Subject: Powered chair that stands its user up to walk

Hello,

We run rehabilitation clinics. Our patients cannot rise from a wheelchair safely, and two therapists have to hold each one who tries to walk. We want a powered wheelchair that lifts its user from sitting to standing in a body-weight harness, then goes along with him as a walking frame.

Users weigh up to 100 kg and stand up to 1.75 m tall. Seated, they drive at 6 km/h and climb 10 degree ramps. Standing up should take no more than 40 seconds. Raised, it is used on floors that fall up to 1 in 50, and must not tip forward with the user's full weight in the harness. His legs need 350 mm clear between the sides. If the battery dies while he is up, one carer must be able to bring him down.

Driving straight, it must pass a 760 mm door. Our lift cars allow 1.2 m of length, seated or raised. Seated, with the harness still on, it must go under 1.8 m. Raised, it must stay under 2.3 m. Two people load it into a van, so 60 kg at most.

Armrests must take 760 N, pushed down and 15 degrees outward. Each footplate and the seat's front edge must take 1,000 N. Please work to ISO 7176-8.

Our chargers give 24 V through a three-pin XLR plug. The drive rating we have registered is 500 W. Expect ten rises and two hours of driving a day, mostly indoors, with some rain between buildings.

We need 300 a year, at a middle price. The builder is a small metalworking shop for mobility aids. Nobody there welds aluminium, and there is money only for small plastic moulds.

Regards,
Head of Equipment

## Design

**1. What the loads ask**

A 100 kg user hangs 981 N on two hooks, 490 N each. The other cases are 760 N on an armrest, and 1,000 N on a footplate or the seat's front edge. At 300 a year, without aluminium welding, the frame has to be cut plate and profile joined by screws.

**2. Hooks that travel up and forward**

- A fixed gantry with hooks high enough for standing would be about 2.05 m tall all day, over the 1.8 m limit.
- A straight lifting column would leave the hooks 153 mm ahead of the rear axle, where the controller case and cross members are in the way of his legs.

So the backrest carries the overhead arms, and the whole unit rides on swinging lift arms. The hook holes go from 153 mm ahead and 1,575 mm high to 481 mm ahead and 2,025 mm high. The casters touch the floor 666 mm ahead of the axle, so the load stays 185 mm inside the wheelbase.

**3. Keeping the backrest upright**

Each lift arm is 450 mm long and swings from 12 degrees below level to 56 above. A backrest fixed to it would tip through 68 degrees. A second link, the levelling rod, runs beside the main bar inside one 96 x 20 mm sleeve. The backrest then leans 8 degrees when seated and stands upright when raised.

The worst load on these links is 760 N on one armrest while raised, if one side takes it all: 734 N x 385 mm / 41 mm = 6.9 kN in the levelling rod. Its eye has (26 - 18) x 10 = 80 mm² left, so about 87 MPa in 6061-T6.

**4. A seat that clears itself away**

A third actuator would need its own drive and interlock. Instead, a 185 mm link on each side ties the seat rail to the top of the front beam. As the carrier rises, the seat turns about 93 degrees and hangs behind the thighs. It starts to tilt at once, so the harness must be pulled snug first. The lift halts after 25 mm, with the seat at 10 degrees. A load sensor at each hook must let a fresh press take it on only if the harness carries him; the motors' current can't tell that from hands pushing on the armrests, which ride on the same carrier.

**5. Two self-holding rams**

One central ram would stand in the walking lane, so each side has its own. The stroke is 298 mm for 450 mm of hook rise.

- **Needed:** 981 x 450 / 298 / 2 = 741 N a side. About 15 kg of moving frame adds some 110 N. The peak is estimated at 910 N.
- **Available:** a 1.1 N m gear motor through 26:28 gears and a Tr12 x 3 screw gives 2π x 1.1 x 28/26 / 0.003 = 2,480 N without friction, or about 1,000 N at 40% efficiency.
- **Speed:** 310 rpm x 26/28 x 3 mm = 14.4 mm/s, so 21 s for the stroke.
- **Holding:** the thread's lead angle is about 5.2 degrees, against 5.9 degrees of friction at 0.1. That margin is small, so relays also short the motor at rest. That only slows a creeping ram; if it creeps under test, it needs a brake.

A ball thrust bearing takes the push and a needle thrust bearing the pull. A steel safety nut idles behind the bronze one.

A separate button lowers both rams straight from the battery, or from the charger if the battery is flat. As a last resort a 3 mm key winds each side down in 107 turns.

**6. Driving and not tipping**

Two 250 W wheel motors turn 254 mm wheels at 125 rpm, which is 6.0 km/h. A 10 degree ramp with 147 kg needs 147 x 9.81 x sin 10° = 250 N, plus about 22 N of rolling drag, or 17 N m a wheel. The motors give 16 N m rated and 40 N m peak. Each 2 N m brake acts through 25:1, so the pair holds about 790 N at the tyres.

The rear rollers land at 10.8 degrees of tilt, so at the foot of a 10 degree ramp they have only 1.5 mm of air. Loaded tyres may take that up, so the rollers must sit higher.

**7. A frame without welds**

The front beams and posts are 20 mm 6061-T6 plate, half-lapped and held by four M6 screws a side. The rear legs are 60 x 25 x 2 mm profile, with the posts and motor plates screwed into their ends. Two cross members join the sides.

The footplates fold up and leave 406 mm between them. The bar under them lies 347 mm ahead of the hooks at shin height, so it pulls out for walking. It is 7075-T6: one loaded footplate can bend it to 227 MPa, and 6061 yields near 240.

**8. Power and leads**

The 24 V, 15.4 Ah battery slides onto the controller case and locks with a key. Actuator leads run inside the rear legs. The hand control's lead follows the right armrest and lift arm, with a loop at each joint. In-line plugs let each unit come off alone. Glands, gaskets and rubber key boots guard the case and hand control from rain; the rams' drive covers still need a seal.

**Making**

- **Plates:** laser-cut 6061-T6, then drilled; laps and reliefs are milled.
- **Profiles:** sawn and drilled; 6061-T6 for the rear legs, 6063-T6 for cross members, sleeves, ram tubes, case and caster arms. The last two, the sleeves, the cross members and the 46 x 36 mm outer ram tubes need extrusion dies, which the tooling money doesn't cover: stock sections must replace them, or the buyer be asked.
- **Pivot pins:** turned 42CrMo4, each drawn onto its shoulder by an M8 screw.
- **Gears:** hobbed C45.
- **Mouldings:** PA6-GF30 footplates and ASA covers, with drafted walls. The largest cover is about 233 x 118 mm, a small mould. The seat, back and armrest foams are moulded too, up to 420 mm long, in low-pressure moulds.
- **Printed PA12:** ram collars and the lift-key pod.
- **Bought:** wheels, motors, brakes, battery, drive controller, joystick, screws and nuts of the rams, bearings, harness and hooks.

**Assembly and service**

1. Screw the legs, plates, posts and beams together.
2. Wire the case on the bench, then fit it and the battery.
3. Fit the drive motors, wheels, casters and footplates.
4. Pin on the lift arms and carriers, then latch the front bar.
5. Hang the seat; fit the arm caps, armrests, hand control and backrest.
6. Set both rams to equal length, pin them in and join the leads.
7. Hang the harness and cycle the lift under load.

**Check against the brief**

- **Width 760 mm:** met, 686 mm with casters trailing. A caster turned sideways reaches 432 mm from the middle.
- **Length 1.2 m:** met, about 1,004 mm seated and 1,060 mm raised.
- **Height:** met, about 1,595 mm of 1.8 m seated with the arms up, and 2,045 mm of 2.3 m raised.
- **Mass 60 kg:** met at the 47 kg design mass; the first frame may weigh a few kilograms more.
- **Leg room 350 mm:** met in front, 406 mm between the folded footplates, or 377 mm with one caster turned inward. Not shown behind him: the wheel brakes stand 320 mm apart, 460 mm behind the hooks, and a cross member bars the lane at 360 mm. The reach of his stride is to be worked out.
- **User 1.75 m tall:** met; the harness rings hang at 1,886 mm.
- **100 kg in the harness:** 43 MPa in the overhead arms and 131 MPa in their axle; proof load to be tested.
- **Rising safely:** missed until the three safeguards below are worked out.
- **Rise in 40 s:** 21 s plus one deliberate halt by calculation; to be tested, since ram force has under 10% in hand at the estimated peak.
- **6 km/h, 24 V, 500 W:** met, 6.0 km/h from two 250 W, 24 V motors.
- **XLR charging:** three-pin socket fitted; whether the clinics' chargers suit a lithium battery is to be asked.
- **10 degree ramp:** torque met for short climbs. A long one runs above rated torque, so motor heat is to be tested. Tipping backward is to be worked out.
- **No forward tipping on 1 in 50:** estimated to tip at about 9 degrees with the user hanging, to be tested. The lift board's tilt sensor bars raising above 2 degrees, by firmware that is to be proved in the same test.
- **Lowering without battery:** provided for, by charger or hand key; the effort on the key is to be tested.
- **Armrest 760 N:** to be tested. The bar alone reaches about 210 MPa at its first window, close to yield; the pad plate on top helps.
- **Footplate and seat edge 1,000 N:** 227 MPa in the front bar and 123 MPa in the seat's front cross bar; to be tested.
- **Two hours' driving, ten rises a day, rain:** to be tested once the rams' drive covers are sealed, with the wear of the ram nuts.
- **ISO 7176-8:** not shown; impact and fatigue are to be worked out, then tested.
- **Middle price, 300 a year:** not costed, nor are the shop's hours.

Besides the missing hook sensors, two weak spots remain. The footplates lie ahead of the casters' contact, so they only rest the feet; standing upright on them could tip the frame at under 3 degrees, so the instructions forbid it. A switch at each footplate must also bar raising, and driving while raised, unless both are folded up; his feet then hang free at first, so their clearance over the floor is to be checked. The model that follows has neither the hook sensors, nor these switches, nor the arm edges asked for below, and must not be released without all three. Still to be worked out are where the sensors and switches sit, how the sensors' leads pass the folding overhead arms, and how all these leads reach the case and the lift board. The lift arm also sweeps past the front beam with a 5 mm gap and no guard. The hand control's buttons slow the lift to half speed there, but the lowering button on the case doesn't, and hands belong on the armrests. Each arm needs a soft pressure-sensing edge underneath that stops both rams going down, whichever button lowers them, yet always lets them back off a trapped hand; the room for it with the arms down is to be worked out.

design.py (build123d, millimetres) builds the pieces and their assembly, and ends with product, the parts list, where each made piece names the folder of its shop programs. Its other words: bodies: what moves as one, the first standing still; joins: how the copies of a body hold; joints: a tree, each at 0 in the pose drawn; stops: copies that meet at the end of a range; loops: pins that close a linkage; couples: gears, screws, belts and cables; followers: pushed along until they touch; rolls: how it runs on the floor; cables: drawn only; order: each copy with the way it comes from, and how far; show: about six seconds of the product at work; along: threaded on before the wire is fixed; slings: cloth or cord fast to two bodies; bends: pressed aside as the other moves; carries: the load of its use; yearly: how many are made in a year; spec: the ratings, loads, sizes and flows of such a product; drives: what moves each axis; tools: tool points with their payload. Part 1 of 5:

FILE: design.py
"""Powered wheelchair that rises into a standing and walking frame, drawn fully raised."""

import math
from contextlib import contextmanager
from dataclasses import dataclass

from build123d import *


def cos(angle):
    return math.cos(math.radians(angle))


def sin(angle):
    return math.sin(math.radians(angle))


def heading(a, b):
    return math.degrees(math.atan2(b[1] - a[1], b[0] - a[0]))


@dataclass(frozen=True)
class Frame:
    """A link's axes in the side view, where a place is (ahead of the drive axle, above the floor)."""

    origin: tuple
    angle: float = 0

    def __call__(self, a, b=0):
        return (self.origin[0] + a * cos(self.angle) - b * sin(self.angle), self.origin[1] + a * sin(self.angle) + b * cos(self.angle))

    def local(self, u, z):
        return Frame((0, 0), -self.angle)(u - self.origin[0], z - self.origin[1])

    def at(self, x):
        return Plane((x, -self.origin[0], self.origin[1]), (0, -cos(self.angle), sin(self.angle)), (-1, 0, 0)).location


LEFT, RIGHT = 1, -1  # the user's sides; the user faces -y
PITCH = {3: 0.5, 4: 0.7, 5: 0.8, 6: 1, 8: 1.25, 10: 1.5, 12: 1.75}  # ISO 261 coarse
CLEAR = {3: 3.4, 4: 4.5, 5: 5.5, 6: 6.6, 8: 9, 10: 11}  # ISO 273 medium

# Across the chair: each _X is a piece's inboard face, or the middle of an actuator, wheel or caster, each _T its thickness
FRAME_X, FRAME_T = 245, 20
FRAME_OUT = FRAME_X + FRAME_T
LEG_W, LEG_T, LEG_WALL = 60, 25, 2
LEG_X = FRAME_X - LEG_WALL
PLATE_T, LINK_T, CARRIER_T = 12, 10, 15
BRACKET_X = LEG_X - PLATE_T
CARRIER_X = FRAME_OUT - CARRIER_T
THRUST_T, END_PLAY, PIN_D, PIN_WASHER_T = 3, 0.2, 10, 2
PLATE_PLAY = 1  # end play of a link left as rolled, whose thickness strays by up to 8%
PIVOT_D, PIVOT_SPIGOT, PIVOT_SPIGOT_L, PIVOT_HEAD, PIVOT_EYE = 16, 12, 13, (22, 2.5), 18
LINK_SPIGOT_L = 9  # the link pin ends 2 short of its screw's sunk head
LINK_X, PIN_FREE = FRAME_OUT + THRUST_T, THRUST_T + LINK_T + 1
SEAT_X, OVERHEAD_X, ACTUATOR_X, WHEEL_X, CASTER_X = 210, 186, 316, 306, 303

# Wheels
WHEEL_D, WHEEL_W, RIM_D, WHEEL_PCD, WHEEL_FACE = 254, 58, 176, 46, 16
CASTER_D, CASTER_W, CASTER_RIM_D, CASTER_HUB_W = 178, 45, 112, 40
STEM_U, TRAIL = 706, 40
FORK_TOP, FORK_T, FORK_GAP, FORK_R = 202, 4, 56, 8
CASTER_ARM_Z, CASTER_ARM_H, CASTER_ARM_W, CASTER_ARM_U, STEM_BORE_DEPTH = 215, 60, 36, 790, 14
CASTER_SCREWS = [(u, z) for u in (CASTER_ARM_U - 8, CASTER_ARM_U + 8) for z in (223, 267)]
BEARING_608, BEARING_6001 = (8, 22, 7, 12.5), (12, 28, 8, 17.1)  # bore, outside, width, inner ring
SEAT_608, SEAT_6001 = (21.99, BEARING_608[2]), (27.99, BEARING_6001[2])  # M7

# Rear leg, motor plate and post, along the leg
LEG = Frame((0, WHEEL_D / 2), 36)
LEG_FROM, LEG_TO, TONGUE_W, MOTOR_TONGUE_TO, POST_TONGUE_FROM = 90, 560, 55.4, 205, 480
BRACKET_SCREWS, POST_SCREWS, FOOT_STUD = (125, 155, 185), (495, 550), 525
LEG_CABLE_IN, LEG_CABLE_OUT, GROMMET_HOLE = 228, 400, 22  # the holes pass a lead's plug beside the other lead
LEAD_PLUG_X, LEAD_PLUG_AT, LEAD_PLUG_L, LEAD_PLUG_D, CONTROL_PLUG_D = 295, (376, 332), 46, 16, 12
MOTOR_OFFSET, MOTOR_D, MOTOR_L, BRAKE_CAP_D, LEVER_ANGLE, LEVER_SLOT = 36, 76, 57, 82, 10, 20
LEVER = Frame((0, MOTOR_OFFSET), LEVER_ANGLE)
MOTOR_SCREWS = [(58, 4), (-58, 4), (24, -36), (-24, -36)]
TIP_SCREW, TIP_AXLE, TIP_WHEEL_D, TIP_WHEEL_W = (60, -70), (-150, 15), 56, 20
MOTOR_NOSE, TIP_COVER_H, TIP_COVER_T, TIP_COVER_SCREWS = [(62, -90), (92, -48)], 32, 3, (-5, 5)
TIP_COVER = Frame(tuple(sum(ends) / 2 for ends in zip(*MOTOR_NOSE)), heading(*MOTOR_NOSE) - 90)  # looks ahead from the motor plate's upright edge

# Cross members, controller case and battery, along the leg
MEMBER, MEMBER_WALL, MEMBER_PORT, MEMBERS = 40, 2, 14, [(80, 86), (180, 86)]
CASE_W, CASE_H, CASE_L, CASE_WALL, CASE_RIB, COVER_T = 150, 58, 400, 2, 7, 3
SEAL_T, SEAL_W, SEAL_STOP = 3, 5, (3.2, 6, 2)  # each cover squeezes its gasket by a third, down to four spacers
COVER_X = CASE_L / 2 + SEAL_STOP[2]
CASE = Frame(LEG(125, 135), LEG.angle)
CASE_PORTS = [(a, b) for a in (-70, 70) for b in (-24, 24)]
CASE_SCREWS = [(a, z) for a in (-45, 55) for z in (-150, 150)]
RAIL_A, RAIL_SCREWS, BATTERY_LEAD = 5, (-90, 90), 4
RAIL_RING, RING_GROOVE = (17, 1.5), (2, 1.15)  # ISO 3601
GLAND_D, GLAND_H, GLAND_THREAD, GLAND_NUT_T = 12, 21, 7, 5  # M12 x 1.5, EN 62444
GLANDS = {"motor": (-9, 188), "lift": (7, 167), "control": (23, 188)}
LOWERING_AT, LOWERING_HOLE, LOWERING_DEPTH = (4, -183), 19, 30
MAIN_SWITCH_A, BREAKER_AT, BREAKER, BREAKER_NECK = -56, (4, 183), (30, 14, 34), (12, 9)
TRAY_B, TRAY_T, TRAY_W = -17, 2, 145
CONTROLLER_X, CONTROLLER_L, CONTROLLER_SCREWS = -95, 124, [(a, b) for a in (-45, 45) for b in (-55, 55)]
LIFT_BOARD_X, LIFT_BOARD, BOARD_T, BOARD_R, BOARD_HOLE, STANDOFF_H = 85, (100, 160), 1.6, 4, 3.2, 8
LIFT_BOARD_SCREWS = [(a, b) for a in (-45, 45) for b in (-75, 20, 75)]
LIFT_SOCKETS = {"supply": (-31, -64), "seated": (22, -72), "buttons": (44.5, 56), "spare": (-44, 29), "lowering": (-44, 61), LEFT: (20, 68), RIGHT: (-20, 68)}
BATTERY_W, BATTERY_H, BATTERY_L, BATTERY_LOCK = 90, 90, 346, (21, -143)

# Front beam, from its top end down to the nose
BEAM = Frame((255, 625), -31)
BEAM_W, BEAM_EYE, LAP_PLAY = 56, 16, 0.4
BEAM_WINDOW = [(178, 0, 10), (208, 0, 12)]  # the top end is solid wherever the lift arm passes it
BEAM_RELIEF, BEAM_RELIEF_TO = 4, 160  # that end's outer face stands 5 clear of the lift arm, which sways as it passes
BEAM_TOP_T = FRAME_T - BEAM_RELIEF
NOSE_BACK, NOSE_FRONT, NOSE_CHIN, NOSE_BOTTOM = 768, 836, 808, 159
CROSSING = -BEAM.local(*LEG.origin)[1] / sin(LEG.angle - BEAM.angle)
LAP_SCREWS = [Frame(LEG(CROSSING + a), BEAM.angle)(b) for a in (-14, 14) for b in (-15, 15)]

# Footplates and the bar under them
FOOT = Frame((786, 212), 10)
FOOT_OFFSET, FOOT_L, FOOT_W, FOOT_DROP, FOOT_T, FOOT_SKIN, FOOT_SLOT = 16, 186, 104, 11, 15, 4, (6, 30)
FOOT_RIB, FOOT_SPINE, FOOT_RIB_PITCH = 1.6, 2.4, 32
LUG_R, LUG_SCREWS, LUG_SEAT, LUG_POCKET = 10, (0, 23), 7, 11  # the first screw lies behind the pin, in line with its pull
FOOT_PIN_L, EAR_T, EAR_GAP, EAR_DRAFT, HINGE_SLEEVE_L, HINGE_SPACER = 100, 5, 24, 0.5, 20, (10.2, 14, 10)
DISC_OD, DISC_ID, DISC_T, DISC_FREE, DISC_FITTED = 20, 10.2, 0.5, 1.15, 0.8  # DIN 2093 C 20
EARS = [(k - 1.5) * (EAR_GAP + EAR_T) for k in range(4)]
LUGS = (0, 29.5)
ROD_D, FRONT_BAR_L, BAR_FLATS, BAR_SHOULDER_X, BAR_HOLE = 16, 2 * FRAME_OUT, 12, FRAME_X - 0.5, 6.5
FRONT_BAR = FOOT(37, -FOOT_DROP - FOOT_T - ROD_D / 2)

# Lift arm: a main bar and a levelling rod in one sleeve
ARM_PIVOT, ARM_L, ARM_RAISED = (543, 676), 450, 56
ARM = Frame(ARM_PIVOT, -ARM_RAISED)
CARRIER = Frame(ARM(-ARM_L))
LEVEL_PIVOT, LEVEL_PIN = (531, 633), (-17, -47)
LEVEL_L = math.dist(LEVEL_PIVOT, CARRIER(*LEVEL_PIN))
SLEEVE_W, SLEEVE_T, SLEEVE_WALL, SLEEVE_EDGE, SLEEVE_X, CAP_L = 96, 20, 1.5, 4, 266, 44
MAIN_BAR_W, LEVEL_ROD_W, SLEEVE_SCREWS = 32, 26, (-140, 140)
BAR_OFFSET = SLEEVE_W / 2 - SLEEVE_EDGE - MAIN_BAR_W / 2
SLEEVE_L = ARM_L - 2 * CAP_L
CAP_WALL, CAP_TONGUE, CAP_BOSS, CAP_SCREWS = 2, 16, 4.5, (-29, 29)
DRAFT, SHUT_OFF = 1, 3
CAP_END = Plane((CAP_L, 0, 0), z_dir=(cos(SHUT_OFF), 0, sin(SHUT_OFF)))

# Carrier, backrest, armrests and overhead arms, from the main bar's upper pin
SEAT_ROD, HEAD_STUD, BACK_SCREWS, BACK_ROD = (-26, 10), (-31, 114), [(-43, 84), (-43, 152)], (-43, 118)
ARMREST_PIVOT, ARMREST_STOP, ARMREST_L, ARMREST_H, HEEL, HEEL_R = (-15, 146), (55, 113), 440, 28, (-11, 24), 8
STOP_D, STOP_RIM, SADDLE = 16, 26, 3  # armrests and overhead arms lie on their stops in a saddle of this depth
ARMREST = Frame(CARRIER(*ARMREST_PIVOT))
PAD_FROM, PAD_L, PAD_W, PAD_H, PAD_PLATE_T, PAD_SCREWS = 30, 420, 56, 26, 6, (42, 240, 410)
BACK_POST_W, BACK_BEND, PUSH_BAR, LOCK_PIN, LOCK_HOLE = 34, (-43, 478), (-100, 521), (-55, 485), 10.2
OVERHEAD_STOP = (-69, 466)
AXLE_END_X, AXLE_END_D, AXLE_END_L, AXLE_LEAD_IN = SEAT_X + CARRIER_T, ROD_D - 0.04, 43, 0.6  # overhead axle and seat rod are f7 once anodised, in their bushes and the back posts' H7 bores
STRAP_W, STRAP_T, BACK_STRAPS = 50, 1.5, (200, 290, 390)
OVERHEAD = Frame(CARRIER(*PUSH_BAR))
OVERHEAD_W, ELBOW, HOOK_HOLE, HOOK_HOLE_D, HOOK_PITCH = 40, (140, 455), (290, 455), 16, 45
BAND_AT, BAND_W = 246, 125
SHANK = Frame((0, 0), heading((0, 0), ELBOW))
HEAD_ROD_AT = 276  # a strut inside the head pad takes the risers' inward pull
SPACER_D, SPACER_WALL, GRIP_D = 20, 1.5, 30

# Seat, from its rod, as it lies when level
SEAT_BEND, SEAT_PIN, SEAT_END, RAIL_W, SEAT_LINK_L = (65, -114), (290, -117), (457, -114), 26, 185
SEAT_BARS, SEAT_BAR_W, SEAT_BAR_H, SEAT_SCREWS = (110, 420), 20, 16, (-150, 150)
SEAT_MID, SEAT_BOARD_T, CLOTH_T = 272, 8, 1
SEAT_CUSHION, BACK_CUSHION, BACK_CUSHION_MID = (400, 400, 55), (404, 400, 45), 295
_reach, _arm = math.dist(CARRIER(*SEAT_ROD), BEAM.origin), math.hypot(*SEAT_PIN)
_swing = math.degrees(math.acos((_arm**2 + _reach**2 - SEAT_LINK_L**2) / (2 * _arm * _reach)))
SEAT = Frame(CARRIER(*SEAT_ROD), heading(CARRIER(*SEAT_ROD), BEAM.origin) - _swing - heading((0, 0), SEAT_PIN))

# Actuator, from its foot stud: (ahead of the screw, along the screw)
ACTUATOR = Frame(LEG(FOOT_STUD), heading(LEG(FOOT_STUD), CARRIER(*HEAD_STUD)) - 90)
OPEN_L, SHUT_L = math.dist(ACTUATOR.origin, CARRIER(*HEAD_STUD)), 448
STROKE = OPEN_L - SHUT_L
STUD_D, STUD_SPIGOT, STUD_SPIGOT_L, STUD_JOURNAL = 20, 16, 14, 12
EYE_T, YOKE_PLATE_T = 19, 20  # both eyes are milled to width
STUD_BODY_L = ACTUATOR_X - EYE_T / 2 - 1 - FRAME_OUT
STUD_END = STUD_BODY_L + EYE_T + 2 + 2 * END_PLAY
OUTER_W, OUTER_T, OUTER_MID, TUBE_WALL, OUTER_TO, INNER = 46, 36, -5, 2, 423, 30
HEAD_W, HEAD_H, PLUG, PLUG_L = 40, 30, 25.7, 22
COLLAR_H, COLLAR_LAP, COLLAR_WALL = 18, 10, 2.5
DRUM, DRUM_R, SHELL_H, SHELL_WALL = (18, 26), 59, 26, 2.5
SHELL_SCREWS, SHELL_TIE, SHELL_OUTLET, STUD_HOLE = [(26, -4), (50, -1)], (32, 172), 25, 22
OUTLET_ANGLE = math.degrees(math.asin((SHELL_OUTLET - DRUM[0]) / DRUM_R))
MODULE, PINION_TEETH, GEAR_TEETH, BACKLASH, GEAR_FROM, GEAR_HUB, GEAR_FACE = 1.5, 26, 28, 0.12, 12, 8, 7
GEAR_L, GEAR_CENTRES = GEAR_HUB + GEAR_FACE, MODULE * (PINION_TEETH + GEAR_TEETH) / 2
CRANK_ANGLE = math.degrees(math.asin((GEAR_CENTRES - DRUM[0]) / DRUM_R))  # without power, a 3 mm key in the motor's shaft winds the ram down
YOKE_FROM, BLOCK_FROM, BLOCK_T, SPIGOT_H, BLOCK_SCREWS, TUBE_SCREW = -15, 28, 6, 12, (-32, 68), (-19, 40)
BLOCK_TOP = BLOCK_FROM + BLOCK_T
THRUST_AT, SCREW_D, SCREW_LEAD, SCREW_TO = 38, 12, 3, 397  # ISO 2904 Tr12 x 3
NEEDLE_AT, NEEDLE_WASHER_T, NEEDLE_D, SCREW_BUSH = GEAR_FROM + GEAR_L, 1, 2, (10.04, 12, 6)  # AXK 1024 and AS 1024
NEEDLE_SEAT = NEEDLE_AT + NEEDLE_D + 2 * NEEDLE_WASHER_T + END_PLAY
NUT_D, NUT_L, NUT_FLANGE, NUT_SCREWS = 18, 18, 4, [(a, b) for a in (-9.5, 9.5) for b in (-9.5, 9.5)]
SAFETY_L, SAFETY_GAP, DOG = 8, 1, (5, 4)
NUT_ROOM = NUT_L + SAFETY_L + 2 * SAFETY_GAP
PISTON_SHUT, PISTON_H, PISTON_PLUG_L, PISTON_PIN_AT, RAM_PINS, PISTON_CAM, CAM_RAMP = 56, 14, 26, 33, (-9.6, 9.6), -17, 2
INNER_L = SHUT_L - HEAD_H / 2 - PISTON_SHUT - PISTON_H
STRIP_FROM, STRIP_TO, STRIP_W, STRIP_T, STRIP_SCREWS = BLOCK_TOP + SPIGOT_H, OUTER_TO - 0.5, 12, 1.5, (80, OUTER_TO - COLLAR_LAP / 2)
SWITCH, SWITCH_PEGS, TAPPET_R, TAPPET_FREE, TAPPET_TRIP, TAPPET_TRAVEL = (13.3, 5.3, 6.5), (-4.15, 4.15), 1, 2.3, 0.8, 2.1
SWITCH_V = OUTER_MID - OUTER_W / 2 + TUBE_WALL + STRIP_T
TRIP_DEPTH = PISTON_CAM + CAM_RAMP - (SWITCH_V + SWITCH[2] + TAPPET_FREE - TAPPET_TRIP) - (math.sqrt(2) - 1) * TAPPET_R
LIMITS = [PISTON_SHUT + TRIP_DEPTH, PISTON_SHUT + STROKE + PISTON_H - TRIP_DEPTH]

# Hand control, from the back of its foot; the panel slopes up to the nose
POD_AT, KEY_POD_AT, POD_WALL, LID_H = 486, 467, 2.5, 9
LID_SCREWS, LID_BOSS = [(-10, -13), (-10, 13)], -2
POD_FOOT, POD_RIM, POD_SCREWS, KEY_POD_SCREWS = (6, 80, 28, 14), (146, 78, 20), [(22, -12), (48, 0)], [(-8, 0), (8, 0)]
PANEL = Plane((68, 0, 50), (cos(13), 0, sin(13)), (-sin(13), 0, cos(13)))
JOYSTICK_AT, JOYSTICK_SCREWS = -37, (-23, 23)
KEYPAD_AT, KEYPAD, KEYPAD_Z = 33, (58, 58), -2.4
KEYPAD_SCREWS = [(a, b) for a in (-24, 24) for b in (-23, 23)]
KEYS = {"on": (14, -12), "off": (-14, -12), "faster": (14, 12), "slower": (-14, 12), "horn": (0, 0)}
KEY_D, KEY_H, OFF_KEY_H = 9, 4, 7  # the off key stands over the rest, where a palm finds it
KEY_HOLE, KEY_WEB, KEY_PLAY, TACT_H = 14, 0.5, 0.2, 9.5
KEYPAD_SOCKETS = {"lead": (-23, 8.1), "charger": (-23, -10.6), "joystick": (0, 16)}
LIGHT_BARS, LIGHT_BAR = (-23, 23), (22, 3)
FILM, FILM_T, GASKET_T, GASKET_GAP = (56, 58, 8), 0.25, 1.5, 1
XLR_HOLE, XLR_DEPTH = 22, 20  # female 3-pin XLR, IEC 61076-2-103
HORN_HOLE = 3

# Harness, as worn
HOOK_L, HOOK_W, HOOK_WIRE, RING_WIRE, LINK_RING_R, RING_DROP = 100, 48, 9, 5, 10.5, 42
HOOK_X, HOOK_U = OVERHEAD_X + PLATE_T / 2, OVERHEAD(*HOOK_HOLE)[0]
HOOK_Z = OVERHEAD(*HOOK_HOLE)[1] - (HOOK_HOLE_D - HOOK_WIRE) / 2 + 1.3
RING_Z = HOOK_Z - HOOK_L + 1.5 * HOOK_WIRE + RING_WIRE / 2 - LINK_RING_R
VEST_BACK, VEST_FRONT, VEST_W, VEST_FROM, VEST_TO, VEST_T, VEST_GAP, VEST_NECK = 337, 583, 350, 1140, 1335, 8, 124, 1450
SHOULDER_X, SHOULDER_W, RISER_FOOT, RISER_SLACK = 90, 56, 1484, 190
WEB_T, CHEST_STRAPS, BELT_BUCKLE = 2, (1190, 1308), (135, 1200)


# ---------------------------------------------------------------- outlines and holes


def belt(circles, grow=0):
    """The face inside a band laid anticlockwise round circles (x, y, r); a negative r is a hollow."""
    rings = [(Vector(x, y), r + grow) for x, y, r in circles]
    runs = []
    for (a, ra), (b, rb) in zip(rings, rings[1:] + rings[:1]):
        out = heading(tuple(a), tuple(b)) - math.degrees(math.acos((ra - rb) / (b - a).length))
        runs.append((a + Vector(cos(out), sin(out)) * ra, b + Vector(cos(out), sin(out)) * rb, out))
    edges = []
    for (centre, r), before, after in zip(rings, runs[-1:] + runs, runs):
        mid = before[2] + ((after[2] - before[2]) % 360 - 360 * (r < 0)) / 2
        edges += [Edge.make_three_point_arc(before[1], centre + Vector(cos(mid), sin(mid)) * r, after[0]), Edge.make_line(*after[:2])]
    return Face(Wire(edges))


def corners(points, radius=0):
    """The face of an anticlockwise polygon whose corners (x, y) or (x, y, r) are rounded."""
    turns = []
    for before, p, after in zip(points[-1:] + points, points, points[1:] + points[:1]):
        at, r = Vector(*p[:2]), p[2] if len(p) > 2 else radius
        a, b = (Vector(*before[:2]) - at).normalized(), (Vector(*after[:2]) - at).normalized()
        half = a.get_angle(b) / 2
        run = r * cos(half) / sin(half)
        turns.append((at + a * run, at + (a + b).normalized() * (r / sin(half) - r), at + b * run, r))
    edges = []
    for turn, after in zip(turns, turns[1:] + turns[:1]):
        edges += [Edge.make_three_point_arc(*turn[:3])] if turn[3] else []
        edges.append(Edge.make_line(turn[2], after[0]))
    return Face(Wire(edges))


def oblong(x0, x1, y0, y1, radius=0):
    return corners([(x0, y0), (x1, y0), (x1, y1), (x0, y1)], radius)


def centred(length, width, radius=0):
    return oblong(-length / 2, length / 2, -width / 2, width / 2, radius)


def slot(a, b, width):
    return belt([(*a, width / 2), (*b, width / 2)])


def bent_bar(start, knee, end, width, radius):
    """A round-ended bar with one bend of that centre-line radius."""
    turn = (heading(knee, end) - heading(start, knee) + 180) % 360 - 180
    centre = Frame(knee, heading(start, knee) + turn / 2)(0, math.copysign(radius / cos(turn / 2), turn))
    bends = [(*centre, radius + width / 2), (*centre, width / 2 - radius)][:: 1 if turn > 0 else -1]
    return belt([(*start, width / 2), bends[0], (*end, width / 2), bends[1]])


def truss(start, end, count, half, rib, slant, radius):
    """Windows along x between ribs that lean in turn."""
    step = (end - start + rib) / count
    spans = [(start + k * step, start + (k + 1) * step - rib, slant * (-1) ** k) for k in range(count)]
    return [corners([(a - s, -half), (b + s, -half), (b - s, half), (a + s, half)], radius) for a, b, s in spans]


@dataclass(frozen=True)
class Bore:
    """A drilled hole: its mouth, its way in, its finished diameter and the depth of that diameter."""

    at: tuple
    along: tuple
    d: float
    depth: float
    tapped: bool = False
    reamed: bool = False
    blind: bool = False
    sink: float = 0

    @property
    def drill(self):
        return round(self.d - PITCH[self.d], 1) if self.tapped else self.d - 0.2 * self.reamed

    @property
    def drill_depth(self):
        return self.depth + (3 * PITCH[self.d] if self.tapped and self.blind else 0)


def through(points, d, thickness, face=1, **kind):
    """Holes through a plate that lies about z = 0, drilled from its upper (1) or lower (-1) face."""
    lead_in = {"sink": d + 1} if kind.get("reamed") else {}
    return [Bore((*p, face * thickness / 2), (0, 0, -face), d, thickness, **(lead_in | kind)) for p in points]


def pivot_seats(points, thickness, face=1):
    """A small lead-in leaves the pin's shoulder its seat."""
    return through(points, PIVOT_SPIGOT, thickness, face, reamed=True, sink=PIVOT_SPIGOT + 0.6)


def sunk(points, m, thickness, face=1):
    return through(points, CLEAR[m], thickness, face, sink=2.24 * m)  # ISO 10642


def end_threads(length, m, depth, points=((0, 0),)):
    return [Bore((*p, e * length / 2), (0, 0, -e), m, depth, tapped=True, blind=True) for e in (1, -1) for p in points]


def drill(bores):
    """Cuts holes in the part that is being built."""
    tools = []
    for b in bores:
        r, core = b.d / 2, b.drill / 2
        mouth = [(b.sink / 2, 0), (r, b.sink / 2 - r)] if b.sink else [(r, 0)]
        pilot = [(core, b.depth), (core, b.drill_depth)] if b.tapped else []
        floor = [*pilot, (0, b.drill_depth + 0.6 * core)] if b.blind else [(0, b.depth)]
        section = Face(Wire.make_polygon([(x, 0, z) for x, z in [(0, 0), *mouth, (r, b.depth), *floor]]))
        tools.append(Plane(b.at, z_dir=b.along) * Solid.revolve(section, 360, Axis.Z))
    add(tools, mode=Mode.SUBTRACT)


def plate(outline, thickness):
    extrude(Pos(0, 0, -thickness / 2) * outline, thickness, dir=(0, 0, 1))


def raise_from(outline, z0, z1, mode=Mode.ADD, taper=0):
    extrude(Pos(0, 0, z0) * outline, abs(z1 - z0), dir=(0, 0, math.copysign(1, z1 - z0)), taper=taper, mode=mode)


def hollow(outline, height, radius):
    """Cuts a drafted room with a rounded ceiling edge, up from z = 0."""
    with BuildPart(mode=Mode.PRIVATE) as room:
        raise_from(outline, 0, height, taper=DRAFT)
        fillet(room.edges().group_by(Axis.Z)[-1], radius)
    add(room.part, mode=Mode.SUBTRACT)


def boss(at, d, z0, z1, mode=Mode.ADD):
    """A drafted boss or well, d across at its free end z0."""
    height = abs(z1 - z0)
    add(Solid.make_cone(d / 2, d / 2 + height * sin(DRAFT), height, Plane((*at, z0), z_dir=(0, 0, z1 - z0))), mode=mode)


def spin(profile, mode=Mode.ADD):
    """Revolves a profile (r, z) about z."""
    revolve(Plane.XZ * corners(profile), Axis.Z, mode=mode)


def ring_profile(bore, outside, length, edge=0.3):
    a, b = bore / 2, outside / 2
    return [(a, 0), (b - edge, 0), (b, edge), (b, length - edge), (b - edge, length), (a, length)]


def make_ring(bore, outside, length):
    with BuildPart() as ring:
        with BuildSketch():
            Circle(outside / 2)
            Circle(bore / 2, mode=Mode.SUBTRACT)
        extrude(amount=length)
    return ring.part


def make_turned(profile):
    with BuildPart() as piece:
        spin(profile)
    return piece.part


def box_section(width, height, wall):
    with BuildSketch() as section:
        RectangleRounded(width, height, wall)
        Rectangle(width - 2 * wall, height - 2 * wall, mode=Mode.SUBTRACT)
    return section.sketch


# ---------------------------------------------------------------- base frame


def beam_outline():
    half = BEAM_W / 2
    edge = lambda b, u: ((u - BEAM(0, b)[0]) / cos(BEAM.angle), b)
    nose = [(NOSE_BACK, 204, 12), (NOSE_CHIN, 186, 8), (NOSE_CHIN, NOSE_BOTTOM, 4), (NOSE_FRONT, NOSE_BOTTOM, 2)]
    mouth, gap = NOSE_FRONT - FRONT_BAR[0], BAR_FLATS / 2 + 0.2
    jaw = [(-ROD_D / 2, -gap, 2), (mouth - 1.5, -gap, 0), (mouth + 1, -gap - 2.5, 0)]
    with BuildSketch() as outline:
        add(corners([(-BEAM_EYE, 1 - BEAM_EYE, 15), (225, -half, 200), (*edge(-half, NOSE_BACK), 20), *[(*BEAM.local(u, z), r) for u, z, r in nose],
                     (*edge(half, NOSE_FRONT), 40), (225, half, 200), (-BEAM_EYE, BEAM_EYE - 1, 15)]))
        add(truss(335, 600, 4, half - 10, 12, 11, 5), mode=Mode.SUBTRACT)
        add(belt(BEAM_WINDOW), mode=Mode.SUBTRACT)
        add(corners([(*BEAM.local(*Frame(FRONT_BAR)(a, b)), r) for a, b, r in jaw + [(a, -b, r) for a, b, r in reversed(jaw)]]), mode=Mode.SUBTRACT)
    return outline.sketch


def beam_holes(side):
    plunger = Bore((*BEAM.local(FRONT_BAR[0], NOSE_BOTTOM), 0), (sin(BEAM.angle), cos(BEAM.angle), 0), 8, 22, tapped=True)
    return [*through([(0, 0)], CLEAR[8], FRAME_T, side),
            *sunk([BEAM.local(*p) for p in LAP_SCREWS + CASTER_SCREWS], 6, FRAME_T, side),
            *through([BEAM.local(*FOOT(a, b)) for a in LUGS for b in LUG_SCREWS], 6, FRAME_T, side, tapped=True), plunger]


def beam_seat(side):  # takes the seat link's pin from inboard
    return pivot_seats([(0, 0)], FRAME_T, side)


def beam_sink(side):  # takes the link pin's screw
    return Bore((0, 0, side * (BEAM_RELIEF - FRAME_T / 2)), (0, 0, side), CLEAR[8], BEAM_TOP_T, sink=2.24 * 8)  # ISO 10642


BEAM_LAP = (Frame(BEAM.local(*LEG(CROSSING)), LEG.angle - BEAM.angle), LEG_W + LAP_PLAY)
POST_LAP = (Frame((CROSSING, 0), BEAM.angle - LEG.angle), BEAM_W + LAP_PLAY)
LAP_L = 96


def cut_lap(lap, face):
    frame, width = lap
    raise_from(Pos(*frame.origin) * Rot(0, 0, frame.angle) * centred(LAP_L, width), 0, face * FRAME_T, Mode.SUBTRACT)


def make_front_beam(side):
    with BuildPart() as beam:
        plate(beam_outline(), FRAME_T)
        cut_lap(BEAM_LAP, -side)
        raise_from(oblong(-2 * BEAM_EYE, BEAM_RELIEF_TO, -BEAM_W / 2, BEAM_W / 2), side * (BEAM_RELIEF - FRAME_T / 2), -side * FRAME_T, Mode.SUBTRACT)
        drill(beam_holes(side))
        drill([beam_sink(side)])
        drill(beam_seat(side))
    return beam.part


def post_outline():
    half, tongue = LEG_W / 2, TONGUE_W / 2
    upright = lambda points: [(*LEG.local(u, z), r) for u, z, r in points]
    with BuildSketch() as outline:
        add(corners([(POST_TONGUE_FROM, -tongue, 5), (LEG_TO, -tongue), (LEG_TO, -half), (710, -half, 35), *upright([(562, 698, 20), (508, 692, 20)]),
                     (676, half, 10), (LEG_TO, half), (LEG_TO, tongue), (POST_TONGUE_FROM, tongue, 5)]))
        add(corners(upright([(552, 522, 6), (579, 532, 6), (573, 568, 6), (538, 563, 6)])), mode=Mode.SUBTRACT)
        add(corners(upright([(536, 574, 6), (571, 579, 6), (565, 615, 6), (531, 610, 6)])), mode=Mode.SUBTRACT)
    return outline.sketch


def post_holes(side):
    return [*pivot_seats([LEG.local(*ARM_PIVOT), LEG.local(*LEVEL_PIVOT)], FRAME_T, -side),
            *through([(a, 0) for a in POST_SCREWS], 8, FRAME_T, -side, tapped=True),
            *through([LEG.local(*p) for p in LAP_SCREWS], 6, FRAME_T, -side, tapped=True),
            *through([(FOOT_STUD, 0)], STUD_SPIGOT, FRAME_T, -side, reamed=True)]


def make_post(side):
    with BuildPart() as post:
        plate(post_outline(), FRAME_T)
        cut_lap(POST_LAP, side)
        drill(post_holes(side))
    return post.part


def leg_holes():
    wall = lambda a, d, face: Bore((a, 0, face * LEG_T / 2), (0, 0, -face), d, LEG_WALL)
    return [*[wall(a, CLEAR[8], 1) for a in (*BRACKET_SCREWS, *POST_SCREWS, FOOT_STUD)], wall(LEG_CABLE_IN, GROMMET_HOLE, 1),
            wall(LEG_CABLE_OUT, GROMMET_HOLE, -1), wall(FOOT_STUD, STUD_HOLE, -1)]


def make_rear_leg():
    with BuildPart() as leg:
        extrude(Plane.YZ.offset(LEG_FROM) * box_section(LEG_W, LEG_T, LEG_WALL), LEG_TO - LEG_FROM)
        drill(leg_holes())
    return leg.part


def motor_plate_outline():
    """The motor goes in whole: the bore passes its brake cap, the slot its lever and cable."""
    tongue = TONGUE_W / 2
    with BuildSketch() as outline:
        add(corners([(-78, 2, 14), (-32, -50, 14), (0, -50, 20), (*MOTOR_NOSE[0], 8), (*MOTOR_NOSE[1], 6), (80, -tongue, 5), (MOTOR_TONGUE_TO, -tongue, 5),
                     (MOTOR_TONGUE_TO, tongue, 5), (62, tongue, 10), (38, 88, 45), (-38, 88, 45)]))
        with Locations((0, MOTOR_OFFSET)):
            Circle(BRAKE_CAP_D / 2 + 0.5, mode=Mode.SUBTRACT)
        add(slot(LEVER(0), LEVER(MOTOR_D), LEVER_SLOT), mode=Mode.SUBTRACT)
    return outline.sketch


def motor_plate_holes():
    return [*through(MOTOR_SCREWS, CLEAR[6], FRAME_T), *through([TIP_SCREW], 6, FRAME_T, tapped=True),
            *through([(a, 0) for a in BRACKET_SCREWS], 8, FRAME_T, tapped=True),
            *[Bore((*TIP_COVER.origin, z), (-cos(TIP_COVER.angle), -sin(TIP_COVER.angle), 0), 4, 7, tapped=True, blind=True) for z in TIP_COVER_SCREWS]]


def make_motor_plate():
    with BuildPart() as mount:
        plate(motor_plate_outline(), FRAME_T)
        drill(motor_plate_holes())
    return mount.part


def bracket_outline():
    with BuildSketch() as outline:
        add(corners([(112, -16, 6), (200, -16, 6), (200, 106, 3), (60, 106, 3), (60, 64, 6), (112, 30, 20)]))
        add(corners([(128, 20), (186, 20), (186, 56), (150, 56), (150, 92), (110, 92), (110, 54), (128, 40)], 7), mode=Mode.SUBTRACT)
    return outline.sketch


MEMBER_PORTS = [(a * MEMBER_PORT, b * MEMBER_PORT) for a in (-1, 1) for b in (-1, 1)]
MEMBER_SCREWS = [(a + p, b + q) for a, b in MEMBERS for p, q in MEMBER_PORTS]


def bracket_holes():
    return [*through(MEMBER_SCREWS, CLEAR[5], PLATE_T), *through([(a, 0) for a in BRACKET_SCREWS], CLEAR[8], PLATE_T)]


def make_bracket():
    with BuildPart() as bracket:
        plate(bracket_outline(), PLATE_T)
        drill(bracket_holes())
    return bracket.part


def member_section():
    wall, port = MEMBER / 2 - MEMBER_WALL, MEMBER_PORT - 4.5
    quarter = [(wall, -port, 1), (wall, port, 1), (port, port, 4)]
    with BuildSketch() as section:
        RectangleRounded(MEMBER, MEMBER, 4)
        add(corners([(*Frame((0, 0), turn)(a, b), r) for turn in (0, 90, 180, 270) for a, b, r in quarter]), mode=Mode.SUBTRACT)
        with Locations(*MEMBER_PORTS):
            Circle((5 - PITCH[5]) / 2, mode=Mode.SUBTRACT)
    return section.sketch


def member_holes():
    return [*end_threads(2 * BRACKET_X, 5, 15, MEMBER_PORTS),
            *[Bore((0, e * MEMBER / 2, z), (0, -e, 0), d, MEMBER_WALL) for _, z in CASE_SCREWS[:2] for e, d in ((1, CLEAR[5]), (-1, 10))]]


def make_cross_member():
    with BuildPart() as member:
        plate(member_section(), 2 * BRACKET_X)
        drill(member_holes())
    return member.part


def tip_arm_outline():
    return slot(TIP_SCREW, TIP_AXLE, 22)


def tip_arm_holes():
    return [*through([TIP_SCREW, MOTOR_SCREWS[-1]], CLEAR[6], PLATE_T), *through([TIP_AXLE], 8, PLATE_T, tapped=True)]


def make_anti_tip_arm():
    with BuildPart() as arm:
        plate(tip_arm_outline(), PLATE_T)
        drill(tip_arm_holes())
    return arm.part


def tip_cover_outline():
    """Spans the motor plate's edge and the nose of the anti-tip arm, behind the walking user's heel."""
    with BuildSketch() as outline:
        add(oblong(-FRAME_T / 2 - PLATE_T, FRAME_T / 2, -TIP_COVER_H / 2, TIP_COVER_H / 2, 3))
        with Locations([(x, 0) for x in TIP_COVER_SCREWS]):
            Circle(CLEAR[4] / 2, mode=Mode.SUBTRACT)
    return outline.sketch


def make_anti_tip_cover():
    with BuildPart() as cover:
        plate(tip_cover_outline(), TIP_COVER_T)
    return cover.part


TIP_WHEEL_PROFILE = ring_profile(10.2, TIP_WHEEL_D, TIP_WHEEL_W - END_PLAY, 3)


def make_anti_tip_roller():
    return make_turned(TIP_WHEEL_PROFILE)


def front_bar_holes():
    return [Bore((0, f * BAR_FLATS / 2, e * (FRAME_X + FRAME_T / 2)), (0, -f, 0), BAR_HOLE, BAR_FLATS / 2, sink=BAR_HOLE + 1.5) for f in (1, -1) for e in (1, -1)]


def make_front_bar():
    """Its flats and their shoulders bring the holes over the plungers, whichever way up it goes in."""
    with BuildPart() as bar:
        Cylinder(ROD_D / 2, FRONT_BAR_L)
        with Locations(*[(0, f * (BAR_FLATS + ROD_D) / 2, e * FRAME_OUT) for f in (1, -1) for e in (1, -1)]):
            Box(ROD_D, ROD_D, 2 * (FRAME_OUT - BAR_SHOULDER_X), mode=Mode.SUBTRACT)
        drill(front_bar_holes())
    return bar.part


# ---------------------------------------------------------------- casters and footplates

ARM_REACH, ARM_BEND = CASTER_ARM_U - STEM_U, CASTER_X - FRAME_OUT


def caster_arm_section(side):
    """Seen from above, about the stem: x ahead; the arm curves in to the beam."""
    half, run = CASTER_ARM_W / 2, ARM_REACH - ARM_BEND
    bend = lambda angle, r: Frame((run, -ARM_BEND), angle)(r)
    with BuildSketch() as section:
        with BuildLine():
            Line((0, half), (run, half))
            CenterArc((run, -ARM_BEND), ARM_BEND + half, 0, 90)
            Line((ARM_REACH + half, -ARM_BEND), (ARM_REACH - half, -ARM_BEND))
            CenterArc((run, -ARM_BEND), ARM_BEND - half, 0, 90)
            Line((0, -half), (run, -half))
            CenterArc((0, 0), half, 90, 180)
        make_face()
        with BuildSketch(mode=Mode.SUBTRACT) as cells:
            with Locations((run, -ARM_BEND)):
                Circle(ARM_BEND + half - 3)
                Circle(ARM_BEND - half + 3, mode=Mode.SUBTRACT)
            add(corners([(run + 1, 17 - ARM_BEND), (run + 60, 17 - ARM_BEND), bend(45, 90), (run + 1, half)]), mode=Mode.INTERSECT)
            add(oblong(half, run - 2, 3 - half, half - 3))
            fillet(cells.vertices(), 2)
        Circle(11, mode=Mode.SUBTRACT)
        if side == RIGHT:
            mirror(about=Plane.XZ, mode=Mode.REPLACE)
    return section.sketch


def caster_arm_holes(side):
    return [Bore((u - STEM_U, -side * ARM_BEND, z - CASTER_ARM_Z), (0, side, 0), 6, 11.5, tapped=True, blind=True) for u, z in CASTER_SCREWS]


def make_caster_arm(side):
    seat, width = SEAT_6001
    with BuildPart() as arm:
        raise_from(caster_arm_section(side), 0, CASTER_ARM_H)
        drill([Bore((0, 0, 0), (0, 0, 1), seat, width), Bore((0, 0, CASTER_ARM_H), (0, 0, -1), seat, STEM_BORE_DEPTH)])
        drill(caster_arm_holes(side))
    return arm.part


FORK_DROP, FORK_CROWN, FORK_STEM_HOLE = FORK_TOP - CASTER_D / 2, (-30, 22), 12.2
FORK_AXLE_HOLE = Bore((-TRAIL, FORK_GAP / 2 + FORK_T, -FORK_DROP), (0, -1, 0), 8.4, FORK_GAP + 2 * FORK_T)
FORK_LEG = [(FORK_CROWN[0], -24, 30), (-TRAIL - 18, -FORK_DROP - 13, 12), (-TRAIL + 9, -FORK_DROP - 13, 12), (FORK_CROWN[1], -30, 30)]


def make_caster_fork():
    out = FORK_GAP / 2 + FORK_T
    with BuildPart() as fork:
        channel = corners([(-out, -140), (-FORK_GAP / 2, -140), (-FORK_GAP / 2, -FORK_T, FORK_R), (FORK_GAP / 2, -FORK_T, FORK_R), (FORK_GAP / 2, -140),
                           (out, -140), (out, 0, FORK_R + FORK_T), (-out, 0, FORK_R + FORK_T)])
        extrude(Plane.YZ * channel, 80, both=True)
        extrude(Plane.XZ * corners([(FORK_CROWN[0], 1), *FORK_LEG, (FORK_CROWN[1], 1)]), 40, both=True, mode=Mode.INTERSECT)
        drill([Bore((0, 0, 0), (0, 0, -1), FORK_STEM_HOLE, FORK_T), FORK_AXLE_HOLE])
    return fork.part


def lug_outline():
    seat, top = LUG_SEAT - FOOT_OFFSET, LUG_SCREWS[1] + 8
    return corners([(-FOOT_OFFSET, -LUG_R), *[(LUG_R, e * LUG_R, LUG_R - 0.1) for e in (-1, 1)], (seat, LUG_R, 5), (seat, top, 2), (-FOOT_OFFSET, top)])


LUG_PIN_HOLES = through([(0, 0)], PIN_D + 0.1, FRAME_T)


def make_hinge_lug():
    """With the front bar out, 1000 N on the plate sets its heel against the beam and pulls the pin off it with 4.7 kN: under 100 MPa in the eye."""
    with BuildPart() as lug:
        plate(lug_outline(), FRAME_T)
        drill([Bore((LUG_R, LUG_SCREWS[0], 0), (-1, 0, 0), LUG_POCKET, LUG_R + FOOT_OFFSET - LUG_SEAT)])
        drill([*LUG_PIN_HOLES, *[Bore((-FOOT_OFFSET, b, 0), (1, 0, 0), CLEAR[6], LUG_SEAT) for b in LUG_SCREWS]])
    return lug.part


def footplate_plan(grow=0):
    half, heel = FOOT_W / 2, 0.6 - FOOT_OFFSET
    return belt([(heel + 6, 6 - half, 6), (FOOT_L - 22, 22 - half, 22), (FOOT_L - 22, half - 22, 22), (heel + 6, half - 6, 6)], grow)


FOOT_PIN_HOLES = [Bore((0, FOOT_PIN_L / 2, 0), (0, -1, 0), PIN_D + 0.3, FOOT_PIN_L),
                  *[Bore((0, e * FOOT_PIN_L / 2, 0), (0, -e, 0), HINGE_SPACER[1] + 0.25, 2 * EAR_T) for e in (1, -1)]]


def foot_slots(grow=0):
    """They drain the tread, behind the rim at the free end."""
    end, (width, length) = FOOT_L - FOOT_SKIN, FOOT_SLOT
    return [Pos(end - width / 2, e * (length + 3) / 2) * centred(width + 2 * grow, length + 2 * grow, 2 + grow) for e in (1, -1)]


def heel_relief():
    """Lets the heel swing past the front bar."""
    bottom = -FOOT_DROP - FOOT_T
    return Plane.XZ * corners([(-FOOT_OFFSET - 4, bottom), (0, bottom), (-FOOT_OFFSET - 2, bottom + 6.5)])


def make_footplate(drilled=True):
    """Ribs cross at 45 degrees, since a foot behind the front bar twists the plate; those along it carry a step with the bar out."""
    bottom, middle = -FOOT_DROP - FOOT_T, footplate_plan().bounding_box().center().X
    with BuildSketch() as cells:
        add(footplate_plan(-FOOT_SKIN))
        for lean in (45, -45):
            with Locations(*[(middle + (k - 3.5) * FOOT_RIB_PITCH, 0) for k in range(8)]):
                Rectangle(FOOT_RIB, 2 * FOOT_W, rotation=lean, mode=Mode.SUBTRACT)
        with GridLocations(0, FOOT_RIB_PITCH / 2, 1, 5):
            Rectangle(2 * FOOT_L, FOOT_SPINE, mode=Mode.SUBTRACT)
        add(foot_slots(FOOT_SPINE), mode=Mode.SUBTRACT)
    with BuildPart() as ear:
        extrude(Plane.XZ * corners([(-12, -FOOT_DROP - 1), (22, -FOOT_DROP - 1), (8, 12, 12), (-12, 12, 11.5)]), 3, both=True)
        raise_from(centred(60, EAR_T), -FOOT_DROP - 1, 13, Mode.INTERSECT, EAR_DRAFT)
    with BuildPart() as footplate:
        raise_from(footplate_plan(), bottom, -FOOT_DROP, taper=DRAFT)
        fillet(footplate.edges().group_by(Axis.Z)[-1], 2.5)
        for cell in cells.faces():
            raise_from(cell, bottom, -FOOT_DROP - FOOT_SKIN, Mode.SUBTRACT, DRAFT)
        with BuildSketch(Plane.XY.offset(-FOOT_DROP)):
            for inset, mode in ((6, Mode.ADD), (8, Mode.SUBTRACT)):
                add(oblong(0, FOOT_L - inset, inset - FOOT_W / 2, FOOT_W / 2 - inset, 22 - inset), mode=mode)
            add(oblong(30, FOOT_L - 16, -FOOT_W, FOOT_W), mode=Mode.INTERSECT)
            with Locations(*[(99, y) for y in range(-36, 37, 9)]):
                SlotOverall(138, 3)
        extrude(amount=-0.8, mode=Mode.SUBTRACT)
        for opening in foot_slots():
            raise_from(opening, bottom, -FOOT_DROP, Mode.SUBTRACT, DRAFT)
        extrude(heel_relief(), FOOT_W, both=True, mode=Mode.SUBTRACT)
        with Locations(*[(0, y) for y in EARS]):
            add(ear.part)
        if drilled:
            drill(FOOT_PIN_HOLES)
    return footplate.part


# ---------------------------------------------------------------- controller case


def case_section():
    a, b, rib = CASE_W / 2 - CASE_WALL, CASE_H / 2 - CASE_WALL, CASE_H / 2 - CASE_RIB
    with BuildSketch() as section:
        RectangleRounded(CASE_W, CASE_H, 5)
        RectangleRounded(2 * a, 2 * b, 3, mode=Mode.SUBTRACT)
        with Locations(*CASE_PORTS):
            RectangleRounded(7, 7, 2)
        add([oblong(x - 5, x + 5, -b - 1, -rib, 1) for x, _ in CASE_SCREWS[::2]])
        add(oblong(RAIL_A - 5, RAIL_A + 5, rib, b + 1, 1))
        with Locations(*[(e * (a - 1.5), y) for e in (-1, 1) for y in (TRAY_B - 1, TRAY_B + TRAY_T + 1.4)]):
            Rectangle(5, 2)
        with Locations(*[(e * (a - 1.5), TRAY_B - 3) for e in (-1, 1)]):
            Rectangle(5, 3)
        with Locations(*[(e * (CASE_W / 2 + 7.6), y) for e in (-1, 1) for y in (-18, -9, 17)]):
            Circle(8, mode=Mode.SUBTRACT)
    return section.sketch


def case_holes():
    top, floor = CASE_H / 2, -CASE_H / 2
    return [*end_threads(CASE_L, 3, 8, CASE_PORTS),
            *[Bore((a, floor, z), (0, 1, 0), 5, CASE_RIB, tapped=True) for a, z in CASE_SCREWS],
            *[Bore((a, floor, e * z), (0, 1, 0), GLAND_D + 0.2, CASE_WALL) for a, z in GLANDS.values() for e in (1, -1)],
            *[Bore((RAIL_A, top, z), (0, -1, 0), 5, CASE_RIB, tapped=True) for z in RAIL_SCREWS],
            Bore((RAIL_A, top, BATTERY_LEAD), (0, -1, 0), 14, CASE_RIB), Bore((MAIN_SWITCH_A, top, 0), (0, -1, 0), 20, CASE_WALL),
            Bore((CASE_W / 2, *BREAKER_AT), (-1, 0, 0), BREAKER_NECK[0] + 0.5, CASE_WALL), Bore((-CASE_W / 2, *LOWERING_AT), (1, 0, 0), LOWERING_HOLE, CASE_WALL)]


def make_controller_case():
    with BuildPart() as case:
        plate(case_section(), CASE_L)
        drill(case_holes())
    return case.part


def case_cover_outline():
    with BuildSketch() as outline:
        RectangleRounded(CASE_W, CASE_H, 5)
        with Locations(*CASE_PORTS):
            Circle(CLEAR[3] / 2, mode=Mode.SUBTRACT)
    return outline.sketch


def make_case_cover():
    with BuildPart() as cover:
        plate(case_cover_outline(), COVER_T)
    return cover.part


def case_gasket_outline():
    with BuildSketch() as outline:
        RectangleRounded(CASE_W, CASE_H, 5)
        RectangleRounded(CASE_W - 2 * SEAL_W, CASE_H - 2 * SEAL_W, 14, mode=Mode.SUBTRACT)
        with Locations(*CASE_PORTS):
            Circle(SEAL_STOP[1] / 2, mode=Mode.SUBTRACT)
    return outline.sketch


def make_case_gasket():  # self-adhesive closed-cell foam, drawn before the cover squeezes it
    with BuildPart() as gasket:
        plate(case_gasket_outline(), SEAL_T)
    return gasket.part


def tray_outline():
    with BuildSketch() as outline:
        RectangleRounded(TRAY_W, CASE_L - 4, 3)
        RectangleRounded(TRAY_W - 16, 2 * COVER_X - 0.6, 2)
        with Locations((RAIL_A, CASE_L / 2), (RAIL_A, -CASE_L / 2)):
            RectangleRounded(70, 92, 8, mode=Mode.SUBTRACT)
        with Locations(*[(a, CONTROLLER_X + b) for a, b in CONTROLLER_SCREWS]):
            Circle(CLEAR[4] / 2, mode=Mode.SUBTRACT)
        with Locations(*[(a, LIFT_BOARD_X + b) for a, b in LIFT_BOARD_SCREWS]):
            Circle(2.1, mode=Mode.SUBTRACT)
    return outline.sketch


def make_electronics_tray():
    with BuildPart() as tray:
        plate(tray_outline(), TRAY_T)
    return tray.part


def make_board(size, screws):
    with BuildPart() as board:
        with BuildSketch():
            RectangleRounded(*size, BOARD_R)
            with Locations(*screws):
                Circle(BOARD_HOLE / 2, mode=Mode.SUBTRACT)
        extrude(amount=BOARD_T)
    return board.part


def make_lift_board():
    return make_board(LIFT_BOARD, LIFT_BOARD_SCREWS)


def make_keypad_board():
    return make_board(KEYPAD, KEYPAD_SCREWS)

# ---------------------------------------------------------------- lift arms and carrier


def sleeve_section():
    with BuildSketch() as section:
        RectangleRounded(SLEEVE_W, SLEEVE_T, 3)
        RectangleRounded(SLEEVE_W - 2 * SLEEVE_EDGE, SLEEVE_T - 2 * SLEEVE_WALL, 0.4, mode=Mode.SUBTRACT)
    return section.sketch


def sleeve_holes():
    return [*[Bore((a, SLEEVE_W / 2, LINK_X + LINK_T / 2 - SLEEVE_X - SLEEVE_T / 2), (0, -1, 0), CLEAR[4], SLEEVE_EDGE, sink=2.24 * 4) for a in SLEEVE_SCREWS],
            *[Bore((e * (SLEEVE_L - CAP_TONGUE) / 2, b, SLEEVE_T / 2), (0, 0, -1), 3.2, SLEEVE_WALL) for e in (1, -1) for b in CAP_SCREWS]]


def make_arm_sleeve():
    with BuildPart() as sleeve:
        extrude(Plane.YZ * sleeve_section(), SLEEVE_L / 2, both=True)
        drill(sleeve_holes())
    return sleeve.part


def main_bar_outline():
    end, half, eye = ARM_L / 2, MAIN_BAR_W / 2, LEVEL_ROD_W / 2
    with BuildSketch() as outline:
        add(belt([(-end, 0, eye), (CAP_L - end, 0, half), (end - CAP_L, 0, half), (end, 0, eye), (end - CAP_L, 0, half), (CAP_L - end, 0, half)]))
    return outline.sketch


def eye_holes(length):
    return through([(-length / 2, 0), (length / 2, 0)], PIVOT_EYE, LINK_T, reamed=True)


def seat_link_holes():
    return eye_holes(SEAT_LINK_L)


def main_bar_holes():
    return [*eye_holes(ARM_L), *[Bore((a, MAIN_BAR_W / 2, 0), (0, -1, 0), 4, 9.5, tapped=True, blind=True) for a in SLEEVE_SCREWS]]


def make_main_bar():
    with BuildPart() as bar:
        plate(main_bar_outline(), LINK_T)
        drill(main_bar_holes())
    return bar.part


def link_outline(length):
    return slot((-length / 2, 0), (length / 2, 0), LEVEL_ROD_W)


def make_link(length, holes):
    with BuildPart() as link:
        plate(link_outline(length), LINK_T)
        drill(holes)
    return link.part


def make_levelling_rod():
    return make_link(LEVEL_L, eye_holes(LEVEL_L))


def make_seat_link():
    return make_link(SEAT_LINK_L, seat_link_holes())


def pin_profile(grip, spigot_l, journal=PIVOT_D - 0.04, head=PIVOT_HEAD):
    """Head, journal, and a shoulder at z = 0, which a screw in the spigot draws hard onto the plate."""
    spigot, rim, back = PIVOT_SPIGOT / 2 - 0.015, head[0] / 2, -grip - head[1]
    neck = [(rim, -grip), (journal / 2, -grip)] * (journal < head[0])
    return [(0, back), (rim - 0.5, back), (rim, back + 0.5), *neck, (journal / 2, 0), (spigot, 0), (spigot, spigot_l - 0.5), (spigot - 0.5, spigot_l), (0, spigot_l)]


def pin_thread(profile):
    return Bore((0, 0, profile[-1][1]), (0, 0, -1), 8, 17, tapped=True, blind=True)


SEAT_PIN_FREE = FRAME_X - THRUST_T - SEAT_X - PLATE_T
PIVOT_PIN_PROFILE = pin_profile(PIN_FREE + PLATE_PLAY, PIVOT_SPIGOT_L)
LINK_PIN_PROFILE = pin_profile(PIN_FREE + PLATE_PLAY, LINK_SPIGOT_L)
SEAT_PIN_PROFILE = pin_profile(SEAT_PIN_FREE + PLATE_PLAY, PLATE_T - 1)
ARMREST_STOP_PROFILE = pin_profile(PIN_FREE, PIVOT_SPIGOT_L, STOP_RIM, (STOP_RIM, 4))
_near, _far = END_PLAY - THRUST_T, END_PLAY - PLATE_PLAY - THRUST_T - LINK_T
ARMREST_STOP_GROOVE = [(STOP_RIM / 2 + 1, _near + 1), (STOP_RIM / 2 - 1, _near), (STOP_D / 2, _near), (STOP_D / 2, _far), (STOP_RIM / 2 - 1, _far), (STOP_RIM / 2 + 1, _far - 1)]


def make_pin(profile, groove=None):
    with BuildPart() as pin:
        spin(profile)
        if groove:
            spin(groove, Mode.SUBTRACT)
        drill([pin_thread(profile)])
    return pin.part


def make_pivot_pin():
    return make_pin(PIVOT_PIN_PROFILE)


def make_link_pin():  # black, which tells it from the longer pivot pins
    return make_pin(LINK_PIN_PROFILE)


def make_seat_pin():
    return make_pin(SEAT_PIN_PROFILE)


def make_armrest_stop():  # the flanks of its groove take the armrest's side load
    return make_pin(ARMREST_STOP_PROFILE, ARMREST_STOP_GROOVE)


def cap_plan(grow=0):
    return belt([(0, 0, SLEEVE_W / 2), (2 * SLEEVE_W, 0, SLEEVE_W / 2)], grow)


def cap_notch():
    return Plane.XZ * corners([(12, -1), (34, -1), (33, 14, 5), (13, 14, 5)])


def make_arm_cap():
    """Open toward the frame at z = 0; its tongue lies under the sleeve's outer wall, and a notch in each flank passes the cable."""
    under = SLEEVE_T - SLEEVE_WALL
    with BuildPart() as cap:
        raise_from(cap_plan(), 0, SLEEVE_T, taper=DRAFT)
        fillet(cap.edges().group_by(Axis.Z)[-1], 2.5)
        hollow(cap_plan(-CAP_WALL), SLEEVE_T - CAP_WALL, 0.8)
        split(bisect_by=CAP_END, keep=Keep.BOTTOM)
        raise_from(oblong(CAP_L - 3, CAP_L + CAP_TONGUE, -34, 34, 2), under - CAP_WALL, under)
        extrude(cap_notch(), SLEEVE_W, both=True, mode=Mode.SUBTRACT)
        for b in CAP_SCREWS:
            boss((CAP_L + CAP_TONGUE / 2, b), 8, under - CAP_BOSS, under - CAP_WALL)
            drill([Bore((CAP_L + CAP_TONGUE / 2, b, under), (0, 0, -1), 4, CAP_BOSS)])
    return cap.part


def carrier_outline():
    with BuildSketch() as outline:
        add(belt([(*LEVEL_PIN, 14), (0, 0, 15), (52, 58, -35), (*ARMREST_STOP, 16), (*ARMREST_PIVOT, 20), (*BACK_SCREWS[1], 16), (*BACK_SCREWS[0], 16)]))
        add(corners([(-29, 30), (-2, 26), (-4, 86), (-22, 86), (-35, 62)], 6), mode=Mode.SUBTRACT)
    return outline.sketch


def carrier_holes(side):
    return [*pivot_seats([(0, 0), LEVEL_PIN, ARMREST_PIVOT, ARMREST_STOP], CARRIER_T, -side),
            *through([HEAD_STUD], STUD_SPIGOT, CARRIER_T, -side, reamed=True), *sunk([SEAT_ROD], 8, CARRIER_T, -side), *sunk(BACK_SCREWS, 10, CARRIER_T, -side)]


def make_carrier(side):
    with BuildPart() as carrier:
        plate(carrier_outline(), CARRIER_T)
        drill(carrier_holes(side))
    return carrier.part


# ---------------------------------------------------------------- seat, backrest, armrests and overhead arms


def rod_holes(length):
    return end_threads(length, 8, 21)


def make_rod(length):
    with BuildPart() as rod:
        Cylinder(ROD_D / 2, length)
        drill(rod_holes(length))
    return rod.part


def make_back_rod():
    return make_rod(2 * SEAT_X)


AXLE_END = [(AXLE_END_D / 2 - AXLE_LEAD_IN, 0), (AXLE_END_D / 2, -AXLE_LEAD_IN), (AXLE_END_D / 2, 1 - AXLE_END_L), (ROD_D / 2, -AXLE_END_L)]


def make_axle(length):
    end = [(0, length / 2), *[(r, length / 2 + z) for r, z in AXLE_END]]
    with BuildPart() as axle:
        spin([(r, -z) for r, z in end] + end[::-1])
        drill(rod_holes(length))
    return axle.part


def make_seat_rod():
    return make_axle(2 * CARRIER_X)


def make_overhead_axle():
    """Its ends lie in the back posts, whose bores carry the user; its end screws and the spacer tubes only keep the posts in place."""
    return make_axle(2 * AXLE_END_X)


def make_head_rod():
    return make_rod(2 * OVERHEAD_X)


SEAT_SPACER_L = CARRIER_X - SEAT_X - PLATE_T - 1 - PLATE_PLAY
OVERHEAD_SPACER_L = SEAT_X - OVERHEAD_X - PLATE_T - PLATE_PLAY + END_PLAY
PUSH_TUBE_L = 2 * (OVERHEAD_X - 1 - END_PLAY)


def make_spacer_tube(length):
    return make_ring(SPACER_D - 2 * SPACER_WALL, SPACER_D, length)


BACK_SPACER_PROFILE = ring_profile(10.5, 22, CARRIER_X - SEAT_X - CARRIER_T)
LINK_SPACER_PROFILE = ring_profile(PIVOT_D + 0.5, 22, SEAT_PIN_FREE - LINK_T - 1)
STEM_COLLAR_H = CASTER_ARM_Z - FORK_TOP
STEM_COLLAR_PROFILE = [(6.1, 0), (13.7, 0), (14, 0.3), (14, 8), (8.5, 11), (8.5, STEM_COLLAR_H), (6.1, STEM_COLLAR_H)]


def make_back_spacer():
    return make_turned(BACK_SPACER_PROFILE)
